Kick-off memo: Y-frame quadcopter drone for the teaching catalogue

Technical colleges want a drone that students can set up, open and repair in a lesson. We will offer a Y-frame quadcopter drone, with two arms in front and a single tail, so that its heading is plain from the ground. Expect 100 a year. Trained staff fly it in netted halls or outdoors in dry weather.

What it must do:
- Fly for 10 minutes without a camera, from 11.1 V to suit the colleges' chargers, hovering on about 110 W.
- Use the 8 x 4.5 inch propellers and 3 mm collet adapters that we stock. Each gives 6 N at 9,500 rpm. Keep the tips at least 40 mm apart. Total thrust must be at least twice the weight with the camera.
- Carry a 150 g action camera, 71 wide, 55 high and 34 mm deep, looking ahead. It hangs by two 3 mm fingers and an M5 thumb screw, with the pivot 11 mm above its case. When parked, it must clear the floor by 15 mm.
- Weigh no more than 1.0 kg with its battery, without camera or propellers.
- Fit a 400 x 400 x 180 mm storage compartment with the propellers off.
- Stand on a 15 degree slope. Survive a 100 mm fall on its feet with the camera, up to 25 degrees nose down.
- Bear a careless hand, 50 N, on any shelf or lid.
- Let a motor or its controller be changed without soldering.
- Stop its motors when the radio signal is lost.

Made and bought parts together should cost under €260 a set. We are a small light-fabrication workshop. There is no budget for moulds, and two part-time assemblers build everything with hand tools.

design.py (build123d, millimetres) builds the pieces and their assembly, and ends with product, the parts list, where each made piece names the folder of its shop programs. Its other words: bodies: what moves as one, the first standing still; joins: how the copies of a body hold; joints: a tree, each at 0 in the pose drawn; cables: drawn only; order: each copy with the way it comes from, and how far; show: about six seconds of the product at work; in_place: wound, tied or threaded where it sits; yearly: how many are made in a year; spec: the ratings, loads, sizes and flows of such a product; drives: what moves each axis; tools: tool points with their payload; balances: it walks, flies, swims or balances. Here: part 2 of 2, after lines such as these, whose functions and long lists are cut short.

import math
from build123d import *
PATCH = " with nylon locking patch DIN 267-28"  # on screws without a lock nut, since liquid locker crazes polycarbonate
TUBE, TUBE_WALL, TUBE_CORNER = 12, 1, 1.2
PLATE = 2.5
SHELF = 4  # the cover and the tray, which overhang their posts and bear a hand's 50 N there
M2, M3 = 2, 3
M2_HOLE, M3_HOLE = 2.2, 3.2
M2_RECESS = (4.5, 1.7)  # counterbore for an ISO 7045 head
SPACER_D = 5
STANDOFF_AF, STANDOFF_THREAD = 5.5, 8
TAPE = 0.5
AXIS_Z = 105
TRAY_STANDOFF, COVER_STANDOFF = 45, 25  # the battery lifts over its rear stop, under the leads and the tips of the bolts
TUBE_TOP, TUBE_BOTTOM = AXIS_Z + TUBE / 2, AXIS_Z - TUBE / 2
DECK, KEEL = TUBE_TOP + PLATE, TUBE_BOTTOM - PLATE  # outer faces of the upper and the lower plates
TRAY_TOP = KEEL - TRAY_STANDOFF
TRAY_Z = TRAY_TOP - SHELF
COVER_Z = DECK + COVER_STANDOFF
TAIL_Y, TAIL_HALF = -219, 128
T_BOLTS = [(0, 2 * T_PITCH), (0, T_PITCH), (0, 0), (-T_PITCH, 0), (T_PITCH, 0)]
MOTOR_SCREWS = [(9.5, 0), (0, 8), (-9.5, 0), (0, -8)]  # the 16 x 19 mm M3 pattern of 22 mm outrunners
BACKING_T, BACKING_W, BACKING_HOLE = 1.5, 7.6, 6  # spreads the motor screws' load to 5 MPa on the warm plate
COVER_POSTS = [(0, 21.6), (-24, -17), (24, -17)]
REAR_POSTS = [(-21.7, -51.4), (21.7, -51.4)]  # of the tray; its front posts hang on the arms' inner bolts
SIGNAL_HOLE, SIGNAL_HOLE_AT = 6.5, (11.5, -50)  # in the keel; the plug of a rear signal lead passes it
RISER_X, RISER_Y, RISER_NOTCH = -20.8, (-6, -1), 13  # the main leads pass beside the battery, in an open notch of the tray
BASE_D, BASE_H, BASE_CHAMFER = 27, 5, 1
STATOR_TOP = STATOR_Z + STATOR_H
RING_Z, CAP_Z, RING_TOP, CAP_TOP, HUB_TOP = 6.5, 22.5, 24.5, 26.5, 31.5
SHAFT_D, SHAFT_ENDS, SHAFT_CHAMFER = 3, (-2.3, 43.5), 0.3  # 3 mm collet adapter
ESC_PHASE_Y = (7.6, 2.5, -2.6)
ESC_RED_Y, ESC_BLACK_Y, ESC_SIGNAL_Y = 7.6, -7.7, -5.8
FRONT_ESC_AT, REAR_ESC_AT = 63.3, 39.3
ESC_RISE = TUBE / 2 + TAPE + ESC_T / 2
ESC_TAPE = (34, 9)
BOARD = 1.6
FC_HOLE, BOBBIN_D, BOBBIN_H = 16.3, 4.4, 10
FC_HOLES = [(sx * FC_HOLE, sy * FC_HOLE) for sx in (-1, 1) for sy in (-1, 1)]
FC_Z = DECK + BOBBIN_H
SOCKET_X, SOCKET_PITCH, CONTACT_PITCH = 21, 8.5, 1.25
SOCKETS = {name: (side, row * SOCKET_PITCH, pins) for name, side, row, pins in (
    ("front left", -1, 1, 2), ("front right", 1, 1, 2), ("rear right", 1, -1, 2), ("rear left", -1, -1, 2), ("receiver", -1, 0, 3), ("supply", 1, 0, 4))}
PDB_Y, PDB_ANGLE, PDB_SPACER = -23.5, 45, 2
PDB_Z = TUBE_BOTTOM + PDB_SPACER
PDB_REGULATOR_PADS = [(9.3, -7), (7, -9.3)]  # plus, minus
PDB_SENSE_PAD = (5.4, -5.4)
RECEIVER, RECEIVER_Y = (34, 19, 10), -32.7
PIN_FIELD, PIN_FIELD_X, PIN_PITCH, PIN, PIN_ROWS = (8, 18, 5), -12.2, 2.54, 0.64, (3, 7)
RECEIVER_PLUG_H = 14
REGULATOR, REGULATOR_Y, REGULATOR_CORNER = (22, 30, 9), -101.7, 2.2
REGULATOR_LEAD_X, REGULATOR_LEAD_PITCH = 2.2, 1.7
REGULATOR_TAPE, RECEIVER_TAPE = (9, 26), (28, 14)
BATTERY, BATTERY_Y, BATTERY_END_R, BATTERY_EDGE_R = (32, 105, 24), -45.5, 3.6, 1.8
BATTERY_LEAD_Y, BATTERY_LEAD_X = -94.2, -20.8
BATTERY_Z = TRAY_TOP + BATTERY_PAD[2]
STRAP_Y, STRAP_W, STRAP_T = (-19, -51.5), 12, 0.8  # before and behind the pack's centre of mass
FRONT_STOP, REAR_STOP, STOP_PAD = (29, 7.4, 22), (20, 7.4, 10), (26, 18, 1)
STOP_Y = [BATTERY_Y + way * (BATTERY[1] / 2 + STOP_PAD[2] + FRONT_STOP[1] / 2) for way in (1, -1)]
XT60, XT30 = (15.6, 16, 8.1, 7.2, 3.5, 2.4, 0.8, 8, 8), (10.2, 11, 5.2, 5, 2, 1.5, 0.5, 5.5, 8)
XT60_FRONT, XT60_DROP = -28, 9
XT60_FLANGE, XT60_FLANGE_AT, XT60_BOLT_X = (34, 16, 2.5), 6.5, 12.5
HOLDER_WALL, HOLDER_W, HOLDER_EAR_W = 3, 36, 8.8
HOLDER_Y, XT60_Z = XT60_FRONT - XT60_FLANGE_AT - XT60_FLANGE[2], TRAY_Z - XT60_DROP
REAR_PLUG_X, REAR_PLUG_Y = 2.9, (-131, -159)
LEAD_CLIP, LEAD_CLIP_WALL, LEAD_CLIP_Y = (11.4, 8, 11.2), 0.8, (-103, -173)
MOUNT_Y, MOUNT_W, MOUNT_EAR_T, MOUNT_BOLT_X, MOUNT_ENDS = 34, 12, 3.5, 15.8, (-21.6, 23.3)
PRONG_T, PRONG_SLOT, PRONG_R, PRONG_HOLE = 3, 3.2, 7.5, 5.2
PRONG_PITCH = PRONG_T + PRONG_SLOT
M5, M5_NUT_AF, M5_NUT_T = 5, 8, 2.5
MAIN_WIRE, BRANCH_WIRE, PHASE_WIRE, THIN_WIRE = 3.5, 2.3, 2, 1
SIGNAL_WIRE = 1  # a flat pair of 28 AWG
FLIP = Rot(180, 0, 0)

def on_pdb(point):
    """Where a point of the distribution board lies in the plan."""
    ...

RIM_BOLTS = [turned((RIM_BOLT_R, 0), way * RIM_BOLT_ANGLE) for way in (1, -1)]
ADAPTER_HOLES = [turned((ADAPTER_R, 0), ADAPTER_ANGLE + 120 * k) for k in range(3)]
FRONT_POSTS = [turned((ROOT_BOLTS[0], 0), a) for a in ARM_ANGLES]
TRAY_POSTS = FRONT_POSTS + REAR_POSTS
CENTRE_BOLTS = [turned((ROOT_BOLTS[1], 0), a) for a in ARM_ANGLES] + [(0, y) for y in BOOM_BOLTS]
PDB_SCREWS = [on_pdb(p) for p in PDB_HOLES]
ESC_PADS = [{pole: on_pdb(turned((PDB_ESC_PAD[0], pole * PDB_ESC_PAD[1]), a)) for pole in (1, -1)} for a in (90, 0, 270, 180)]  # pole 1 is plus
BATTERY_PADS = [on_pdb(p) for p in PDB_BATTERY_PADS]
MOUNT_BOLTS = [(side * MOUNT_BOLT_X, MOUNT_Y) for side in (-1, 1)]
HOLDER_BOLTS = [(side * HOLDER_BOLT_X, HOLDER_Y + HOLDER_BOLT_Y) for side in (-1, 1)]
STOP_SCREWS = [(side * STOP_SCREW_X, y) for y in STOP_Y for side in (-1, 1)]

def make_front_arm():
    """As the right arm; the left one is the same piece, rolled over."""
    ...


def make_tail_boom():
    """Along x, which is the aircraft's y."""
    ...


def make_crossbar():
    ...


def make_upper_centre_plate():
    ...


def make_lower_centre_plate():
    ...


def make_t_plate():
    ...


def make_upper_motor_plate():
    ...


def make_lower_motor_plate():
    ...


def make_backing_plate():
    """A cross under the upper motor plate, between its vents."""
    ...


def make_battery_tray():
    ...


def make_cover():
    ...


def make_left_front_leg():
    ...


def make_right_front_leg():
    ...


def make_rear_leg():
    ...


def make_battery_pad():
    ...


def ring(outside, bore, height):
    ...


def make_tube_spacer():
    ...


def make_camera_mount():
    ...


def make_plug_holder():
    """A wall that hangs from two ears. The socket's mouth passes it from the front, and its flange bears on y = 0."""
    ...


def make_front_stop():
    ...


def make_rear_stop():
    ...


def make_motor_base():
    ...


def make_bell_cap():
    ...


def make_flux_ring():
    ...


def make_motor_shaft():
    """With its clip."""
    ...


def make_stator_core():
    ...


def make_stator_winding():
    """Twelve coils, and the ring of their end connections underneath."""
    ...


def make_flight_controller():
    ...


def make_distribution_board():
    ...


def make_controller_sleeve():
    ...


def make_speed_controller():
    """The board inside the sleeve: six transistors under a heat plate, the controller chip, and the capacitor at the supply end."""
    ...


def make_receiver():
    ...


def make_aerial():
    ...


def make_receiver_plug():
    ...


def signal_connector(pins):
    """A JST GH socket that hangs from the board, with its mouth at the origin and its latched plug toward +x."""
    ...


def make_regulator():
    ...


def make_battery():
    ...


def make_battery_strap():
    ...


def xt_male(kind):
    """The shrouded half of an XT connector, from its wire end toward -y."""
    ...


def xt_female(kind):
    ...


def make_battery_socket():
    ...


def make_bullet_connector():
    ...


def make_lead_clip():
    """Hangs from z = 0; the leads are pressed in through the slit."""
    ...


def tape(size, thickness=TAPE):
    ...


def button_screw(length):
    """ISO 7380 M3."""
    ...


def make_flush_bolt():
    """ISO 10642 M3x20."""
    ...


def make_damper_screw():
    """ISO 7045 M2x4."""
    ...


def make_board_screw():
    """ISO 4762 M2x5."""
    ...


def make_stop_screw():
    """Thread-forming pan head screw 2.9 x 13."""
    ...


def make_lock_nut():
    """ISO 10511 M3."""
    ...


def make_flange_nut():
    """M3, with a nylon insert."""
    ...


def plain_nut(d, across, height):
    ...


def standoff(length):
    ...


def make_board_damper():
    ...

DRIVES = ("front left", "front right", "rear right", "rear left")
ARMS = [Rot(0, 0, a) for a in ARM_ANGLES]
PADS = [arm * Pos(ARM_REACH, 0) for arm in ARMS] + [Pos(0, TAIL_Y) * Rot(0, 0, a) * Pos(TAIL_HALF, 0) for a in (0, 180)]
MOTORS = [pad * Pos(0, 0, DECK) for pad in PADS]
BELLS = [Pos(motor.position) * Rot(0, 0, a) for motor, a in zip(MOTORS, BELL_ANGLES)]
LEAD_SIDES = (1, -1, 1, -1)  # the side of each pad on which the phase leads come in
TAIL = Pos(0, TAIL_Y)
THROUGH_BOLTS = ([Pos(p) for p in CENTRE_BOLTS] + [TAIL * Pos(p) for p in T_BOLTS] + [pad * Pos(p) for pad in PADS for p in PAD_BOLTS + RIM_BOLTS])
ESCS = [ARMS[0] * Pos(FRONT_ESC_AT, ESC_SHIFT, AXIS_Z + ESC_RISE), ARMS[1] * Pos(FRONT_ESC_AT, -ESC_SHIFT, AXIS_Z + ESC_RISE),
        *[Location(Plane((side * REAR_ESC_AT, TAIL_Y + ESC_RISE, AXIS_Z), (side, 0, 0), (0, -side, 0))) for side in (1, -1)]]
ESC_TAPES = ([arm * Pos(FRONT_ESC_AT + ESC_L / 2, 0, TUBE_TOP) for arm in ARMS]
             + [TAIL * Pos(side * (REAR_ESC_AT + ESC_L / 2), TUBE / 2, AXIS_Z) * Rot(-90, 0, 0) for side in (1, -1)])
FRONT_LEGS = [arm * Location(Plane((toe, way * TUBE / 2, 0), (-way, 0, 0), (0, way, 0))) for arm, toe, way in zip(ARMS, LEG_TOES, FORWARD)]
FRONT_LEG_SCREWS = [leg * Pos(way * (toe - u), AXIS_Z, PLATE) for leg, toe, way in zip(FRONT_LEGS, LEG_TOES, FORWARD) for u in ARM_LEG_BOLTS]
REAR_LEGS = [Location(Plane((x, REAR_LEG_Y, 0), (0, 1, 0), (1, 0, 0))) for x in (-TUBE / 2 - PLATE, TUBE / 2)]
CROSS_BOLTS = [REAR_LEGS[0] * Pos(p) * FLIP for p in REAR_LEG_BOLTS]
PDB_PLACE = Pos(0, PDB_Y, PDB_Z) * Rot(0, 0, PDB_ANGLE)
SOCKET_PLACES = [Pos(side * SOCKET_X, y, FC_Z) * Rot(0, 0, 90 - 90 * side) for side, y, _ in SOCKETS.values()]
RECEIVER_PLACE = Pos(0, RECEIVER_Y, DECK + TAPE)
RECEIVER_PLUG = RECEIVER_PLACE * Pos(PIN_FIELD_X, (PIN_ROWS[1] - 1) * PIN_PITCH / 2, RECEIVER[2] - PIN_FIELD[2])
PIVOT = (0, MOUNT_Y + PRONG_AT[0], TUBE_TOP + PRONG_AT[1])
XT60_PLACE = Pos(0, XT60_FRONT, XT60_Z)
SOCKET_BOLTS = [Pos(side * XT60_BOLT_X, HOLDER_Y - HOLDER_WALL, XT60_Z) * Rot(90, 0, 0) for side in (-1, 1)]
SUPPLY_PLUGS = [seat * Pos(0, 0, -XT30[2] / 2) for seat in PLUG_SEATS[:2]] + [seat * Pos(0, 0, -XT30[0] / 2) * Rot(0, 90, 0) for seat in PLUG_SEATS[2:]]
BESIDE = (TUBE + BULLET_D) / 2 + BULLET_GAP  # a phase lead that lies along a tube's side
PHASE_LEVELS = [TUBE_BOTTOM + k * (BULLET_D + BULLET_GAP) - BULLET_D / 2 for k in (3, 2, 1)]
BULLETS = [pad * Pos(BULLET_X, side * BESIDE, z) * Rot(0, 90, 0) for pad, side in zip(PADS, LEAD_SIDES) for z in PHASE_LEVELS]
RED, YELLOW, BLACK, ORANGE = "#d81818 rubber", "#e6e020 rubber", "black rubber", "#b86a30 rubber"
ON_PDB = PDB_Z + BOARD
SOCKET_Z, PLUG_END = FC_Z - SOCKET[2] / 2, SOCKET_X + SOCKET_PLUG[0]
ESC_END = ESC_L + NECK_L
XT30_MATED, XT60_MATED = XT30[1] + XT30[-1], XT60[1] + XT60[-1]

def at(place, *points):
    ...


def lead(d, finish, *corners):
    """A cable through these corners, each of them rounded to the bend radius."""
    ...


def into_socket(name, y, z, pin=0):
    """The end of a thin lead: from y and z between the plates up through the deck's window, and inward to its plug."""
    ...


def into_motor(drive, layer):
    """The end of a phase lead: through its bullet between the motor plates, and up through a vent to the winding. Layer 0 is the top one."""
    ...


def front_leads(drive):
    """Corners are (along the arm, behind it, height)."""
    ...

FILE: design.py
def rear_leads(drive):
    side, row, plug_y = (1 if drive == 2 else -1), TAIL_Y + ESC_RISE, REAR_PLUG_Y[drive - 2]
    sided = lambda *points: [(side * x, y, z) for x, y, z in points]
    middle, past_nuts, leads = TUBE_BOTTOM - XT30[0] / 2, 6.2, []
    for layer, (y, colour) in enumerate(zip(ESC_PHASE_Y, (RED, YELLOW, BLACK))):
        x = REAR_ESC_AT + ESC_END
        leads.append(lead(PHASE_WIRE, colour, *sided((x, row, AXIS_Z + y), (x + 2.5, row, AXIS_Z + y), (x + 10.5, TAIL_Y + BESIDE, PHASE_LEVELS[layer])),
                          *into_motor(drive, layer)))
    for y, colour, pole in ((ESC_RED_Y, RED, 1), (ESC_BLACK_Y, BLACK, -1)):
        pin, keel, pad = middle + pole * XT30[3] / 2, middle - 1.4 + pole * 1.3, ESC_PADS[drive][pole]
        leads.append(lead(BRANCH_WIRE, colour, *sided((REAR_ESC_AT, row, AXIS_Z + y), (30, row, AXIS_Z + y), (20 + 2 * (pole < 0), row + 2, keel), (8.5, -195, keel),
                                                      (REAR_PLUG_X, -180, pin), (REAR_PLUG_X, plug_y, pin))))
        leads.append(lead(BRANCH_WIRE, colour, *sided((REAR_PLUG_X, plug_y + XT30_MATED, pin), (REAR_PLUG_X, -97, pin), (past_nuts, -85, keel), (past_nuts, -50, keel)),
                          (*pad, keel - 1.8), (*pad, PDB_Z)))
    level, under = AXIS_Z + 1, middle - 4.8
    return leads + [lead(SIGNAL_WIRE, ORANGE, *sided((REAR_ESC_AT, row, AXIS_Z + ESC_SIGNAL_Y), (35, row, AXIS_Z + ESC_SIGNAL_Y), (30, row + 3, AXIS_Z + ESC_SIGNAL_Y),
                                                     (22, row + 6, under), (9, -192, under), (1, -181, under), (1, -167, under), (6.3, -162, under), (6.3, -112, under),
                                                     (1, -108, under), (1, -97, under), (past_nuts, -85, under), (past_nuts, -62, under), (*SIGNAL_HOLE_AT, under),
                                                     (*SIGNAL_HOLE_AT, level), (19.5, -28, level), (19.5, -15, level)), *into_socket(DRIVES[drive], -7, level))]


def battery_leads():
    """The pack's own pair, which curls tightly round its corner as it is sold, and the pair from the socket up to the distribution board."""
    leads, over = [], KEEL - 11.5
    for colour, side, height, drop_y, riser_y, pad in zip((RED, BLACK), (-1, 1), (19, 14), (-73.5, -77.5), RISER_Y, BATTERY_PADS):
        x, z = side * XT60[3] / 2, BATTERY_Z + height
        leads.append(lead(MAIN_WIRE, colour, (-BATTERY[0] / 2, BATTERY_LEAD_Y, z), (BATTERY_LEAD_X, BATTERY_LEAD_Y, z), (BATTERY_LEAD_X, drop_y, z),
                          (BATTERY_LEAD_X, drop_y, XT60_Z - 1), (x, -59 - side, XT60_Z), (x, XT60_FRONT - XT60_MATED, XT60_Z)))
        leads.append(lead(MAIN_WIRE, colour, (x, XT60_FRONT, XT60_Z), (x, -20.5 + side, XT60_Z), (RISER_X, riser_y, XT60_Z - 1),
                          (RISER_X, riser_y, over - 2 + 2 * side), (*pad, over + 1 - side), (*pad, PDB_Z)))
    return leads


def regulator_leads():
    front, z = REGULATOR_Y + REGULATOR[1] / 2, TUBE_TOP + TAPE + 5
    plus, minus, sense = (on_pdb(p) for p in (*PDB_REGULATOR_PADS, PDB_SENSE_PAD))
    levels = [AXIS_Z + 4.9 - 1.2 * k for k in range(4)]
    ends = [(RED, [(8.5, -30, levels[0]), (*plus, levels[0]), (*plus, ON_PDB)]),
            (YELLOW, [(14.5, -36, levels[1]), (17, -8, levels[1]), *into_socket("supply", -3, levels[1] - 1, -1.5)]),
            (BLACK, [(14.5, -36, levels[2]), (16, -6.5, levels[2]), *into_socket("supply", -1.5, levels[2] - 1, -0.5)]),
            (BLACK, [(11.5, -36, levels[3]), (*minus, levels[3]), (*minus, ON_PDB)])]
    leads = []
    for k, (colour, end) in enumerate(ends):
        x, y = REGULATOR_LEAD_X + k * REGULATOR_LEAD_PITCH, -73 - 2 * k
        leads.append(lead(THIN_WIRE, colour, (x, front, z), (x, -79.5 - k, z), (13.4, y, z), (13.4, y, levels[k]), (8, -62, levels[k]), (7.5, -48, levels[k]), *end))
    return leads + [lead(THIN_WIRE, RED, (*sense, ON_PDB), (*sense, levels[3]), (15, -4, levels[3]), *into_socket("supply", 0.5, levels[3], 1.5))]


def receiver_leads():
    """Signal, plus and minus: down behind the flight controller, and along the deck to its socket."""
    leads, low, out = [], DECK + 1.1, -PLUG_END - 3.6
    for k, colour in ((-1, ORANGE), (0, RED), (1, BLACK)):
        x, y = -11.8 + 1.1 * k, k * CONTACT_PITCH
        loop = at(RECEIVER_PLUG * Pos(k * PIN_PITCH, 0, RECEIVER_PLUG_H), (0, 0, 0), (0, 0, 3.6), (0, 7, 3.6))
        leads.append(lead(THIN_WIRE, colour, *loop, (x, -22, low), (x, y, low), (out, y, low), (out, y, SOCKET_Z), (-PLUG_END, y, SOCKET_Z)))
    return leads


if __name__ == "__main__":
    front_arm, t_plate, rear_leg, tube_spacer = make_front_arm(), make_t_plate(), make_rear_leg(), make_tube_spacer()
    upper_motor_plate, lower_motor_plate, backing_plate = make_upper_motor_plate(), make_lower_motor_plate(), make_backing_plate()
    base, core, winding = make_motor_base(), make_stator_core(), make_stator_winding()
    cap, flux_ring, shaft = make_bell_cap(), make_flux_ring(), make_motor_shaft()
    sleeve, controller, controller_tape = make_controller_sleeve(), make_speed_controller(), tape(ESC_TAPE)
    supply_plug, supply_socket, bullet = xt_male(XT30), xt_female(XT30), make_bullet_connector()
    bolt, short_screw, medium_screw, flush_bolt = button_screw(22), button_screw(8), button_screw(12), make_flush_bolt()
    damper_screw, board_screw, stop_screw, nut, flange_nut = make_damper_screw(), make_board_screw(), make_stop_screw(), make_lock_nut(), make_flange_nut()
    mount_screw = button_screw(14)  # passes the nylon insert of its nut under the tray and the plug holder's ear
    cover_standoff, tray_standoff, board_spacer = standoff(COVER_STANDOFF), standoff(TRAY_STANDOFF), ring(SPACER_D, M3_HOLE, PDB_SPACER)
    damper, connector, strap, lead_clip = make_board_damper(), signal_connector(2), make_battery_strap(), make_lead_clip()
    assembly = Compound(children=[
        Pos(0, 0, TUBE_BOTTOM - PLATE) * make_lower_centre_plate(),  # Lower centre plate-1
        Pos(0, 0, TUBE_TOP) * make_upper_centre_plate(),  # Upper centre plate-1
        *[arm * Pos(0, 0, AXIS_Z) * Rot(roll, 0, 0) * front_arm for arm, roll in zip(ARMS, (180, 0))],  # Front arm
        Pos(0, 0, AXIS_Z) * Rot(0, 0, 90) * make_tail_boom(),  # Tail boom-1
        TAIL * Pos(0, 0, AXIS_Z) * make_crossbar(),  # Crossbar-1
        *[TAIL * Pos(0, 0, z) * t_plate for z in (KEEL, TUBE_TOP)],  # T plate
        *[pad * Pos(0, 0, TUBE_TOP) * upper_motor_plate for pad in PADS],  # Upper motor plate
        *[pad * Pos(0, 0, KEEL) * lower_motor_plate for pad in PADS],  # Lower motor plate
        *[pad * Pos(0, 0, TUBE_TOP - BACKING_T) * backing_plate for pad in PADS],  # Backing plate
        *[pad * Pos(x, y, TUBE_BOTTOM) * tube_spacer for pad in PADS for x, y in RIM_BOLTS],  # Tube spacer
        *[Pos(x, y, TUBE_BOTTOM) * tube_spacer for x, y in COVER_POSTS],  # Tube spacer
        *[place * Pos(0, 0, DECK) * bolt for place in THROUGH_BOLTS],  # Frame bolt
        *[place * Pos(0, 0, KEEL) * FLIP * flange_nut for place in THROUGH_BOLTS],  # Frame nut
        FRONT_LEGS[0] * make_left_front_leg(),  # Left front leg-1
        FRONT_LEGS[1] * make_right_front_leg(),  # Right front leg-1
        *[place * flush_bolt for place in FRONT_LEG_SCREWS],  # Flush bolt
        *[place * Pos(0, 0, -PLATE - TUBE_WALL - TUBE) * tube_spacer for place in FRONT_LEG_SCREWS],  # Tube spacer
        *[place * Pos(0, 0, -PLATE - TUBE_WALL - TUBE) * FLIP * nut for place in FRONT_LEG_SCREWS],  # Leg nut
        *[place * rear_leg for place in REAR_LEGS],  # Rear leg
        CROSS_BOLTS[1] * Pos(0, 0, -PLATE - TUBE) * tube_spacer,  # Tube spacer
        *[place * bolt for place in CROSS_BOLTS[:2]],  # Cross bolt
        *[place * Pos(0, 0, -2 * PLATE - TUBE) * FLIP * nut for place in CROSS_BOLTS[:2]],  # Leg nut
        CROSS_BOLTS[2] * button_screw(20),  # Stay bolt-1
        CROSS_BOLTS[2] * Pos(0, 0, -2 * PLATE - TUBE) * FLIP * plain_nut(M3, 5.5, 2.4),  # Stay nut-1
        *[motor * base for motor in MOTORS],  # Motor base
        *[motor * core for motor in MOTORS],  # Stator core
        *[motor * winding for motor in MOTORS],  # Stator winding
        *[bell * flux_ring for bell in BELLS],  # Rotor flux ring
        *[bell * cap for bell in BELLS],  # Bell cap
        *[bell * shaft for bell in BELLS],  # Motor shaft
        *[motor * Pos(x, y, -PLATE - BACKING_T) * FLIP * short_screw for motor in MOTORS for x, y in MOTOR_SCREWS],  # Motor screw
        *[place * controller_tape for place in ESC_TAPES],  # Controller tape
        *[place * sleeve for place in ESCS],  # Controller sleeve
        *[place * controller for place in ESCS],  # Speed controller
        *[place * bullet for place in BULLETS],  # Bullet connector
        *[place * supply_socket for place in SUPPLY_PLUGS],  # Supply socket
        *[place * supply_plug for place in SUPPLY_PLUGS],  # Supply plug
        *[Pos(0, y, TUBE_BOTTOM) * lead_clip for y in LEAD_CLIP_Y],  # Lead clip
        PDB_PLACE * make_distribution_board(),  # Distribution board-1
        *[Pos(x, y, TUBE_BOTTOM) * board_spacer for x, y in PDB_SCREWS],  # Board spacer
        *[Pos(x, y, ON_PDB) * medium_screw for x, y in PDB_SCREWS],  # Distribution screw
        *[Pos(x, y, KEEL) * FLIP * flange_nut for x, y in PDB_SCREWS],  # Distribution nut
        *[Pos(x, y, DECK) * damper for x, y in FC_HOLES],  # Board damper
        *[Pos(x, y, TUBE_TOP + M2_RECESS[1]) * FLIP * damper_screw for x, y in FC_HOLES],  # Damper screw
        Pos(0, 0, FC_Z + BOARD) * Rot(0, 180, 0) * make_flight_controller(),  # Flight controller-1
        *[Pos(x, y, FC_Z + BOARD) * board_screw for x, y in FC_HOLES],  # Board screw
        *[place * connector for place in SOCKET_PLACES[:4]],  # Signal connector
        SOCKET_PLACES[4] * signal_connector(SOCKETS["receiver"][2]),  # Receiver connector-1
        SOCKET_PLACES[5] * signal_connector(SOCKETS["supply"][2]),  # Regulator connector-1
        Pos(0, RECEIVER_Y, DECK) * tape(RECEIVER_TAPE),  # Receiver tape-1
        RECEIVER_PLACE * make_receiver(),  # Receiver-1
        RECEIVER_PLACE * make_aerial(),  # Aerial-1
        RECEIVER_PLUG * make_receiver_plug(),  # Receiver plug-1
        Pos(0, REGULATOR_Y, TUBE_TOP) * tape(REGULATOR_TAPE),  # Regulator tape-1
        Pos(0, REGULATOR_Y, TUBE_TOP + TAPE) * make_regulator(),  # Regulator-1
        *[Pos(x, y, DECK) * cover_standoff for x, y in COVER_POSTS],  # Cover standoff
        *[Pos(x, y, KEEL) * FLIP * bolt for x, y in COVER_POSTS],  # Standoff bolt
        Pos(0, 0, COVER_Z) * make_cover(),  # Cover-1
        *[Pos(x, y, COVER_Z + SHELF) * short_screw for x, y in COVER_POSTS],  # Cover screw
        Pos(0, MOUNT_Y, TUBE_TOP) * make_camera_mount(),  # Camera mount-1
        Pos(PIVOT) * Location(Plane.YZ.offset(PRONG_PITCH + PRONG_T / 2)) * plain_nut(M5, M5_NUT_AF, M5_NUT_T),  # Camera nut-1
        *[Pos(x, y, DECK) * mount_screw for x, y in MOUNT_BOLTS],  # Mount screw
        *[Pos(x, y, TUBE_TOP - MOUNT_EAR_T) * FLIP * flange_nut for x, y in MOUNT_BOLTS],  # Mount nut
        *[Pos(x, y, TRAY_TOP) * tray_standoff for x, y in TRAY_POSTS],  # Tray standoff
        *[Pos(x, y, DECK) * bolt for x, y in FRONT_POSTS],  # Standoff bolt
        *[Pos(x, y, TUBE_BOTTOM) * short_screw for x, y in REAR_POSTS],  # Standoff screw
        Pos(0, 0, TRAY_Z) * make_battery_tray(),  # Battery tray-1
        *[Pos(x, y, TRAY_Z) * FLIP * short_screw for x, y in TRAY_POSTS],  # Tray screw
        Pos(0, STOP_Y[0], TRAY_TOP) * make_front_stop(),  # Front stop-1
        Pos(0, STOP_Y[1], TRAY_TOP) * make_rear_stop(),  # Rear stop-1
        Pos(0, STOP_Y[0] - FRONT_STOP[1] / 2, BATTERY_Z + STOP_PAD[1] / 2 + 1) * Rot(90, 0, 0) * tape(STOP_PAD[:2], STOP_PAD[2]),  # Stop pad-1
        *[Pos(x, y, TRAY_Z) * FLIP * stop_screw for x, y in STOP_SCREWS],  # Stop screw
        Pos(0, HOLDER_Y, TRAY_Z) * make_plug_holder(),  # Plug holder-1
        *[Pos(x, y, TRAY_TOP) * mount_screw for x, y in HOLDER_BOLTS],  # Mount screw
        *[Pos(x, y, TRAY_Z - MOUNT_EAR_T) * FLIP * flange_nut for x, y in HOLDER_BOLTS],  # Mount nut
        XT60_PLACE * make_battery_socket(),  # Battery socket-1
        *[place * mount_screw for place in SOCKET_BOLTS],  # Mount screw
        *[place * Pos(0, 0, -HOLDER_WALL - XT60_FLANGE[2]) * FLIP * flange_nut for place in SOCKET_BOLTS],  # Mount nut
        XT60_PLACE * xt_female(XT60),  # Battery plug-1
        Pos(0, BATTERY_Y, TRAY_TOP) * make_battery_pad(),  # Battery pad-1
        Pos(0, BATTERY_Y, BATTERY_Z) * make_battery(),  # Battery-1
        *[Pos(0, y, TRAY_Z) * strap for y in STRAP_Y],  # Battery strap
    ])


UP, DOWN, AHEAD, ASTERN = [0, 0, 1], [0, 0, -1], [0, 1, 0], [0, -1, 0]
SMOKED = "#939393 plastic"
LEG_FINISH, SCREW_FINISH = "#9a9a9a anodised aluminium", "#8e8e8e zinc steel"
FIXED_PARTS, TURNING_PARTS = ("Motor base", "Stator core", "Stator winding"), ("Rotor flux ring", "Bell cap", "Motor shaft")
CONNECTORS = [*(f"Signal connector-{k + 1}" for k in range(4)), "Receiver connector-1", "Regulator connector-1"]


def copies(name, count, first=1):
    return [f"{name}-{k}" for k in range(first, first + count)]


def of_drive(name, drive, each=1):
    return copies(name, each, drive * each + 1)


def put(names, way, travel=30):
    return {"put": [names] if isinstance(names, str) else names, "from": [round(v, 4) for v in way], "travel": travel}


def heading(place, way=(0, 0, 1)):
    return (place * Pos(way)).position - place.position


def drive_steps(drive):
    """The motor on its upper plate. Two of the plate's four bolts then enter the tube, the other two guide the spacers, and all guide the lower plate."""
    n, first = drive + 1, len(CENTRE_BOLTS) + len(T_BOLTS) + 4 * drive + 1
    return [{"group": f"drive {n}", "steps": [{"put": [f"Upper motor plate-{n}"]}, put([f"{name}-{n}" for name in FIXED_PARTS + TURNING_PARTS], UP, 15),
                                              put(f"Backing plate-{n}", DOWN, 10), put(of_drive("Motor screw", drive, 4), DOWN, 15),
                                              put(copies("Frame bolt", 4, first), UP)]},
            put(f"@drive {n}", UP), put(of_drive("Tube spacer", drive, 2), DOWN, 25), put(f"Lower motor plate-{n}", DOWN, 15),
            put(copies("Frame nut", 4, first), DOWN, 10)]


def front_leg_steps(k):
    out = heading(FRONT_LEGS[k])
    return [put(("Left front leg-1", "Right front leg-1")[k], out, 10), put(of_drive("Flush bolt", k, 2), out, 25),
            put(copies("Tube spacer", 2, 12 + 2 * k), -out, 20), put(of_drive("Leg nut", k, 2), -out, 10)]


def controller_steps(drive):
    out, n = heading(ESC_TAPES[drive]), drive + 1
    return [put(f"Controller tape-{n}", out, 10), put([f"Controller sleeve-{n}", f"Speed controller-{n}"], out, 15),
            put(f"Supply plug-{n}", heading(SUPPLY_PLUGS[drive], AHEAD), 8), put(of_drive("Bullet connector", drive, 3), heading(PADS[drive], (0, LEAD_SIDES[drive], 0)), 20)]


def drive_joins(drive):
    n = drive + 1
    tube = ("Front arm-1", "Front arm-2", "Crossbar-1", "Crossbar-1")[drive]
    return [[f"Controller tape-{n}", tube, "glue"], [f"Controller sleeve-{n}", f"Controller tape-{n}", "glue"],
            [f"Supply socket-{n}", "Lower centre plate-1" if drive < 2 else "Tail boom-1", "glue"]]


def made(name, material, finish):
    return {name: {"folder": name.lower().replace(" ", "_"), "material": material, "finish": finish}}


def tapped(d, pitch, z0, z1, holes=((0, 0),)):
    return [{"male": False, "d": d, "pitch": pitch, "from": [x, y, z0], "to": [x, y, z1]} for x, y in holes]


def tapped_ends(d, pitch, length, depth):
    return tapped(d, pitch, 0, depth) + tapped(d, pitch, length, length - depth)


def spin(turns):
    """Diagonal pairs turn the same way: front left and rear right clockwise from above."""
    return {f"{name} rotor": way * 360 * n for name, way, n in zip(DRIVES, (-1, 1, -1, 1), turns)}


MOTOR = "brushless outrunner motor 2212, 12 slots, 14 poles, 1100 rpm/V, 14 A, ball bearings, balanced to G2.5, 3 mm shaft, 16 x 19 M3 base"
ESC = "sensorless brushless speed controller 20 A, 2S to 4S, in its sleeve"
RADIO = "radio receiver 2.4 GHz, 6 channels, all on an i-BUS or S.BUS serial output in its end row, 5 V, with failsafe and aerial"

product = {
    "name": "Y-frame quadcopter drone",
    "yearly": 100,
    "pieces": {
        **made("Front arm", "aluminium 6063-T6", "#7c8486 anodised aluminium"),
        **made("Tail boom", "aluminium 6063-T6", "#7c8486 anodised aluminium"),
        **made("Crossbar", "aluminium 6063-T6", "#7c8486 anodised aluminium"),
        **made("Upper centre plate", "PC", SMOKED),
        **made("Lower centre plate", "PC", SMOKED),
        **made("T plate", "PC", SMOKED),
        **made("Upper motor plate", "PC", SMOKED),
        **made("Lower motor plate", "PC", SMOKED),
        **made("Battery tray", "PC", SMOKED),
        **made("Left front leg", "aluminium 6061-T6", LEG_FINISH),
        **made("Right front leg", "aluminium 6061-T6", LEG_FINISH),
        **made("Rear leg", "aluminium 6061-T6", LEG_FINISH),
        **made("Backing plate", "aluminium 6061-T6", "aluminium"),
        **made("Cover", "PC", "#909090 clear"),
        **made("Tube spacer", "aluminium 6061-T6", "aluminium"),
        **made("Camera mount", "PA12", "black plastic"),
        **made("Plug holder", "PA12", "black plastic"),
        **made("Front stop", "PA12", "black plastic"),
        **made("Rear stop", "PA12", "black plastic"),
        **made("Battery pad", "rubber EPDM", "black rubber"),
        **made("Flight controller", "FR4", "#a8866a plastic"),
        **made("Distribution board", "FR4", "#3fa845 plastic"),
        "Motor base": {"bought": MOTOR, "material": "aluminium 6061-T6", "finish": "#c2620a anodised aluminium", "grams": 8,
                       "threads": tapped(M3, 0.5, 0, BASE_H, MOTOR_SCREWS)},
        "Stator core": {"bought": MOTOR, "material": "electrical steel M270-35A", "finish": "#1f7a1f paint", "grams": 13},
        "Stator winding": {"bought": MOTOR, "material": "copper", "finish": "copper", "grams": 8},
        "Rotor flux ring": {"bought": MOTOR, "finish": "#2b2b2b zinc steel", "grams": 17},
        "Bell cap": {"bought": MOTOR, "material": "aluminium 6061-T6", "finish": "#c2620a anodised aluminium", "grams": 4,
                     "threads": tapped(M2, 0.4, CAP_TOP, CAP_Z, ADAPTER_HOLES)},
        "Motor shaft": {"bought": MOTOR, "finish": "stainless steel", "grams": 2.5},
        "Controller sleeve": {"bought": ESC, "material": "PVC", "finish": "#66c466 plastic", "grams": 1},
        "Speed controller": {"bought": ESC, "finish": "black plastic", "grams": 11},
        "Bullet connector": {"bought": "gold-plated bullet connector pair 2 mm, 20 A, sleeved", "finish": "black plastic", "grams": 0.4},
        "Supply socket": {"bought": "XT30 connector, female, 15 A, 30 A peak", "material": "PA6", "finish": "yellow plastic", "grams": 0.9},
        "Supply plug": {"bought": "XT30 connector, male, 15 A, 30 A peak", "material": "PA6", "finish": "yellow plastic", "grams": 0.8},
        "Lead clip": {"bought": "self-adhesive nylon cable clip, 9.5 x 9.5 inside", "material": "PA6", "finish": "black plastic", "grams": 0.3},
        "Receiver": {"bought": RADIO, "material": "ABS", "finish": "#6c6c6c plastic", "grams": 7},
        "Aerial": {"bought": RADIO, "finish": "black plastic", "grams": 0.05},
        "Receiver plug": {"bought": "servo plug, 3 pins at 2.54 pitch", "material": "PA6", "finish": "#505050 plastic", "grams": 0.3},
        **{name: {"bought": f"JST GH side-entry socket SM0{pins}B-GHS-TB with plug GHR-0{pins}V-S", "material": "PA6", "finish": "#e8e0c8 plastic", "grams": 0.2}
           for name, pins in (("Signal connector", 2), ("Receiver connector", 3), ("Regulator connector", 4))},
        "Regulator": {"bought": "switching regulator (UBEC) 5 V 3 A with low-voltage alarm", "material": "ABS", "finish": "#363636 plastic", "grams": 11},
        "Battery": {"bought": "LiPo battery 3S 11.1 V 2.2 Ah 35C", "finish": "#d6c810 plastic", "grams": 175},
        "Battery socket": {"bought": "XT60E-M panel-mount connector, male, 60 A", "material": "PA6", "finish": "yellow plastic", "grams": 4.5},
        "Battery plug": {"bought": "XT60 connector, female, 60 A", "material": "PA6", "finish": "yellow plastic", "grams": 3.5},
        "Battery strap": {"bought": "hook-and-loop strap 12 x 200", "material": "fabric", "finish": "black fabric", "grams": 2},
        "Stop pad": {"bought": "self-adhesive foam pad 26 x 18 x 1", "material": "foam", "finish": "black foam", "grams": 0.1},
        "Controller tape": {"bought": "double-sided acrylic foam tape 34 x 9 x 0.5", "material": "foam", "finish": "grey foam", "grams": 0.1},
        "Receiver tape": {"bought": "double-sided acrylic foam tape 28 x 14 x 0.5", "material": "foam", "finish": "grey foam", "grams": 0.15},
        "Regulator tape": {"bought": "double-sided acrylic foam tape 26 x 9 x 0.5", "material": "foam", "finish": "grey foam", "grams": 0.1},
        "Cover standoff": {"bought": "hexagon standoff M3 x 25, female both ends", "material": "aluminium 6061-T6", "finish": "aluminium", "grams": 1.5,
                           "threads": tapped_ends(M3, 0.5, COVER_STANDOFF, STANDOFF_THREAD)},
        "Tray standoff": {"bought": "hexagon standoff M3 x 45, female both ends", "material": "aluminium 6061-T6", "finish": "aluminium", "grams": 2.8,
                          "threads": tapped_ends(M3, 0.5, TRAY_STANDOFF, STANDOFF_THREAD)},
        "Board damper": {"bought": "anti-vibration standoff M2 x 10, rubber between two brass inserts", "finish": "#8a8a8a rubber", "grams": 0.5,
                         "threads": tapped_ends(M2, 0.4, BOBBIN_H, 0.45 * BOBBIN_H)},
        "Board spacer": {"bought": "nylon spacer 3.2 x 5 x 2", "material": "PA6", "finish": "white plastic", "grams": 0.03},
        **{name: {"bought": "ISO7380 M3x22", "finish": SCREW_FINISH} for name in ("Frame bolt", "Cross bolt")},
        "Standoff bolt": {"bought": "ISO7380 M3x22" + PATCH, "finish": SCREW_FINISH},
        **{name: {"bought": "ISO7380 M3x8" + PATCH, "finish": SCREW_FINISH} for name in ("Motor screw", "Standoff screw", "Cover screw", "Tray screw")},
        "Distribution screw": {"bought": "ISO7380 M3x12", "finish": SCREW_FINISH},
        "Mount screw": {"bought": "ISO7380 M3x14", "finish": SCREW_FINISH},
        **{name: {"bought": "nylon-insert flange lock nut M3, flange 7", "material": "cold-heading steel C10C", "finish": "zinc steel", "grams": 0.6,
                  "threads": tapped(M3, 0.5, 0, 2.9)} for name in ("Frame nut", "Distribution nut", "Mount nut")},
        "Leg nut": {"bought": "ISO10511 M3"},
        "Flush bolt": {"bought": "ISO10642 M3x20", "finish": SCREW_FINISH},
        "Stay bolt": {"bought": "ISO7380 M3x20" + PATCH, "finish": SCREW_FINISH},
        "Stay nut": {"bought": "ISO4032 M3"},
        "Camera nut": {"bought": "ISO4035 M5"},
        "Stop screw": {"bought": "TAPPING 2.9x13", "finish": SCREW_FINISH},
        "Damper screw": {"bought": "ISO7045 M2x4" + PATCH, "finish": SCREW_FINISH},
        "Board screw": {"bought": "ISO4762 M2x5" + PATCH, "finish": SCREW_FINISH},
    },
    "bodies": {"frame": ["Lower centre plate-1"], **{f"{name} bell": [f"{part}-{k + 1}" for part in TURNING_PARTS] for k, name in enumerate(DRIVES)}},
    "joins": [*(join for k in range(4) for join in drive_joins(k)),
              *[[name, "Tail boom-1", "glue"] for name in copies("Lead clip", 2)],
              *[[name, "Flight controller-1", "solder"] for name in CONNECTORS],
              ["Receiver tape-1", "Upper centre plate-1", "glue"], ["Receiver-1", "Receiver tape-1", "glue"],
              ["Regulator tape-1", "Tail boom-1", "glue"], ["Regulator-1", "Regulator tape-1", "glue"],
              ["Camera nut-1", "Camera mount-1", "glue"], ["Stop pad-1", "Front stop-1", "glue"], ["Battery pad-1", "Battery tray-1", "glue"],
              ["Receiver plug-1", "Receiver-1", "press"], ["Battery plug-1", "Battery socket-1", "press"],
              *[[plug, socket, "press"] for plug, socket in zip(copies("Supply plug", 4), copies("Supply socket", 4))],
              *[[name, held, "tie"] for name in copies("Battery strap", 2) for held in ("Battery-1", "Battery tray-1")]],
    "joints": [{"name": f"{name} rotor", "type": "hinge", "on": "frame", "moves": f"{name} bell", "at": at(motor, (0, 0, STATOR_TOP / 2))[0], "axis": UP}
               for name, motor in zip(DRIVES, MOTORS)],
    # Direct drive: 1100 rpm/V gives 8.7 mN m an ampere above the 0.6 A of idling, so 0.07 N m at 8.7 A and 0.115 at 14 A; 9,500 rpm under load.
    "drives": [{"joint": f"{name} rotor", "by": [f"Stator core-{k + 1}", f"Rotor flux ring-{k + 1}"], "rated": 0.07, "peak": 0.115, "speed": 57000, "brake": False}
               for k, name in enumerate(DRIVES)],
    "tools": [{"on": "Camera mount-1", "at": PIVOT, "payload_kg": 0.15}],
    "balances": True,
    # Rails
    #   11.1 V, 56 A peak: battery (77 A) > XT60, which is the isolator > 14 AWG > distribution board
    #   11.1 V, 14 A peak each: distribution board > 25 A fuse each > 18 AWG > XT30 > four 20 A speed controllers > three 20 AWG phase leads
    #     to each motor, with a bullet each; swapping two reverses the motor
    #   5 V, 0.2 A: distribution board > 0.75 A resettable fuse > 26 AWG > regulator > 26 AWG > flight controller J6 > receiver by J5
    #   3.3 V, 0.1 A: on the flight controller, for its processor and its gyroscope and accelerometer
    # Signals
    #   J1 to J4, 2 pins: a signal and ground lead to each speed controller, which senses its rotor by back-EMF; no brakes or encoders
    #   J5, 3 pins: the receiver's serial line, with all six channels; on loss of signal the motors stop
    #   J6, 4 pins: 5 V, and on pin 1 the battery's voltage, from the sense pad of the distribution board
    #   J7: micro-USB, for firmware, mixer, gains and calibration; it feeds the board on the bench, and charges nothing
    # The pack has no protection board, as usual in model aircraft, and the main leads ahead of the fuses are unguarded. The
    # regulator's alarm and the voltage sense warn of deep discharge; the pilot lands and pulls the plug.
    "cables": [*front_leads(0), *front_leads(1), *rear_leads(2), *rear_leads(3), *battery_leads(), *regulator_leads(), *receiver_leads()],
    # The pigtails and the regulator's input are soldered to the distribution board before the deck closes; all else is plugged.
    # The tail is stacked on its back, on its own bolts; the three tubes lie in a flat jig until the deck is bolted.
    "order": [
        {"put": ["Lower centre plate-1"]},
        put(copies("Standoff screw", 2), UP, 15), put(copies("Tray standoff", 2, 3), DOWN, 10),
        put(copies("Board spacer", 4), UP, 10), put("Distribution board-1", UP, 10), put(copies("Distribution screw", 4), UP, 15),
        put(copies("Distribution nut", 4), DOWN, 10), put(copies("Supply socket", 2), DOWN, 10),
        put(copies("Standoff bolt", 3), DOWN), put(copies("Tube spacer", 3, 9), UP, 25),

        {"group": "tail", "steps": [{"put": ["T plate-2"]}, put(copies("Frame bolt", len(T_BOLTS), len(CENTRE_BOLTS) + 1), UP),
                                    put(["Crossbar-1", "Tail boom-1"], DOWN, 25), put("T plate-1", DOWN, 10),
                                    put(copies("Frame nut", len(T_BOLTS), len(CENTRE_BOLTS) + 1), DOWN, 10),
                                    put("Regulator tape-1", UP, 10), put("Regulator-1", UP, 15)]},
        put("@tail", UP, 25), put(copies("Front arm", 2), UP, 15),
        {"group": "deck", "steps": [{"put": ["Upper centre plate-1"]}, put(copies("Board damper", 4), UP, 10), put(copies("Damper screw", 4), DOWN, 10)]},
        put("@deck", UP, 15), put(copies("Cover standoff", 3), UP, 15),
        put([*copies("Frame bolt", len(CENTRE_BOLTS)), *copies("Standoff bolt", 2, 4)], UP),
        put([*copies("Frame nut", len(CENTRE_BOLTS)), *copies("Tray standoff", 2)], DOWN, 10),
        put([*copies("Supply socket", 2, 3), *copies("Lead clip", 2)], DOWN, 15),
        *(step for k in range(4) for step in drive_steps(k)),
        *front_leg_steps(0), *front_leg_steps(1),
        put("Rear leg-1", [-1, 0, 0], 15), put([*copies("Cross bolt", 2), "Stay bolt-1"], [-1, 0, 0]), put("Tube spacer-16", [1, 0, 0], 25),
        put("Rear leg-2", [1, 0, 0], 15), put([*copies("Leg nut", 2, 5), "Stay nut-1"], [1, 0, 0], 10),
        *(step for k in range(4) for step in controller_steps(k)),
        put("Receiver tape-1", UP, 10), put(["Receiver-1", "Aerial-1"], UP), put("Receiver plug-1", UP, 15),
        {"group": "flight controller", "steps": [{"put": ["Flight controller-1"]}, put(CONNECTORS, DOWN, 10)]},
        put("@flight controller", UP), put(copies("Board screw", 4), UP, 15), put("Cover-1", UP, 10), put(copies("Cover screw", 3), UP, 15),
        {"group": "mount", "steps": [{"put": ["Camera mount-1"]}, put("Camera nut-1", [1, 0, 0], 10)]},
        put(copies("Mount screw", 2), UP, 15), put("@mount", DOWN, 20), put(copies("Mount nut", 2), DOWN, 10),
        {"group": "tray", "steps": [{"put": ["Battery tray-1"]}, put(["Front stop-1", "Rear stop-1"], UP, 15), put(copies("Stop screw", 4), DOWN, 20),
                                    put("Stop pad-1", ASTERN, 10), put("Battery pad-1", UP, 25), put(copies("Mount screw", 2, 3), UP, 15),
                                    put("Plug holder-1", DOWN, 15), put(copies("Mount nut", 2, 3), DOWN, 10)]},
        put("@tray", DOWN, 40), put(copies("Tray screw", 4), DOWN, 15),
        {"put": ["Battery socket-1"], "path": [[0, 15, 0], [0, 0, -20]]},
        put(copies("Mount screw", 2, 5), ASTERN, 15), put(copies("Mount nut", 2, 5), AHEAD, 10),
        {"put": ["Battery-1"], "path": [[0, -0.5, REAR_STOP[2] - 1], [0, -63, 0], [60, 0, 0]]},
        {"put": copies("Battery strap", 2), "in_place": "tied"},
        put("Battery plug-1", ASTERN, 15),
    ],
    "show": [{"move": spin((1, 1, 1, 1)), "seconds": 1.2}, {"move": spin((4, 4, 4, 4)), "seconds": 1.5, "steady": True},
             {"move": spin((7, 5, 5, 7)), "seconds": 1.1, "steady": True}, {"move": spin((8, 6, 8, 10)), "seconds": 1.1, "steady": True},
             {"move": spin((9, 9, 9, 13)), "seconds": 1.1, "steady": True}],
    "spec": {"grams": 780, "size": [358, 352, None], "volts": 11.1, "watts": 110, "run_hours": 0.17,
             "loads": [{"on": f"Motor shaft-{k + 1}", "newtons": 6, "way": UP, "at": at(motor, (0, 0, SHAFT_ENDS[1]))[0]} for k, motor in enumerate(MOTORS)]},
}
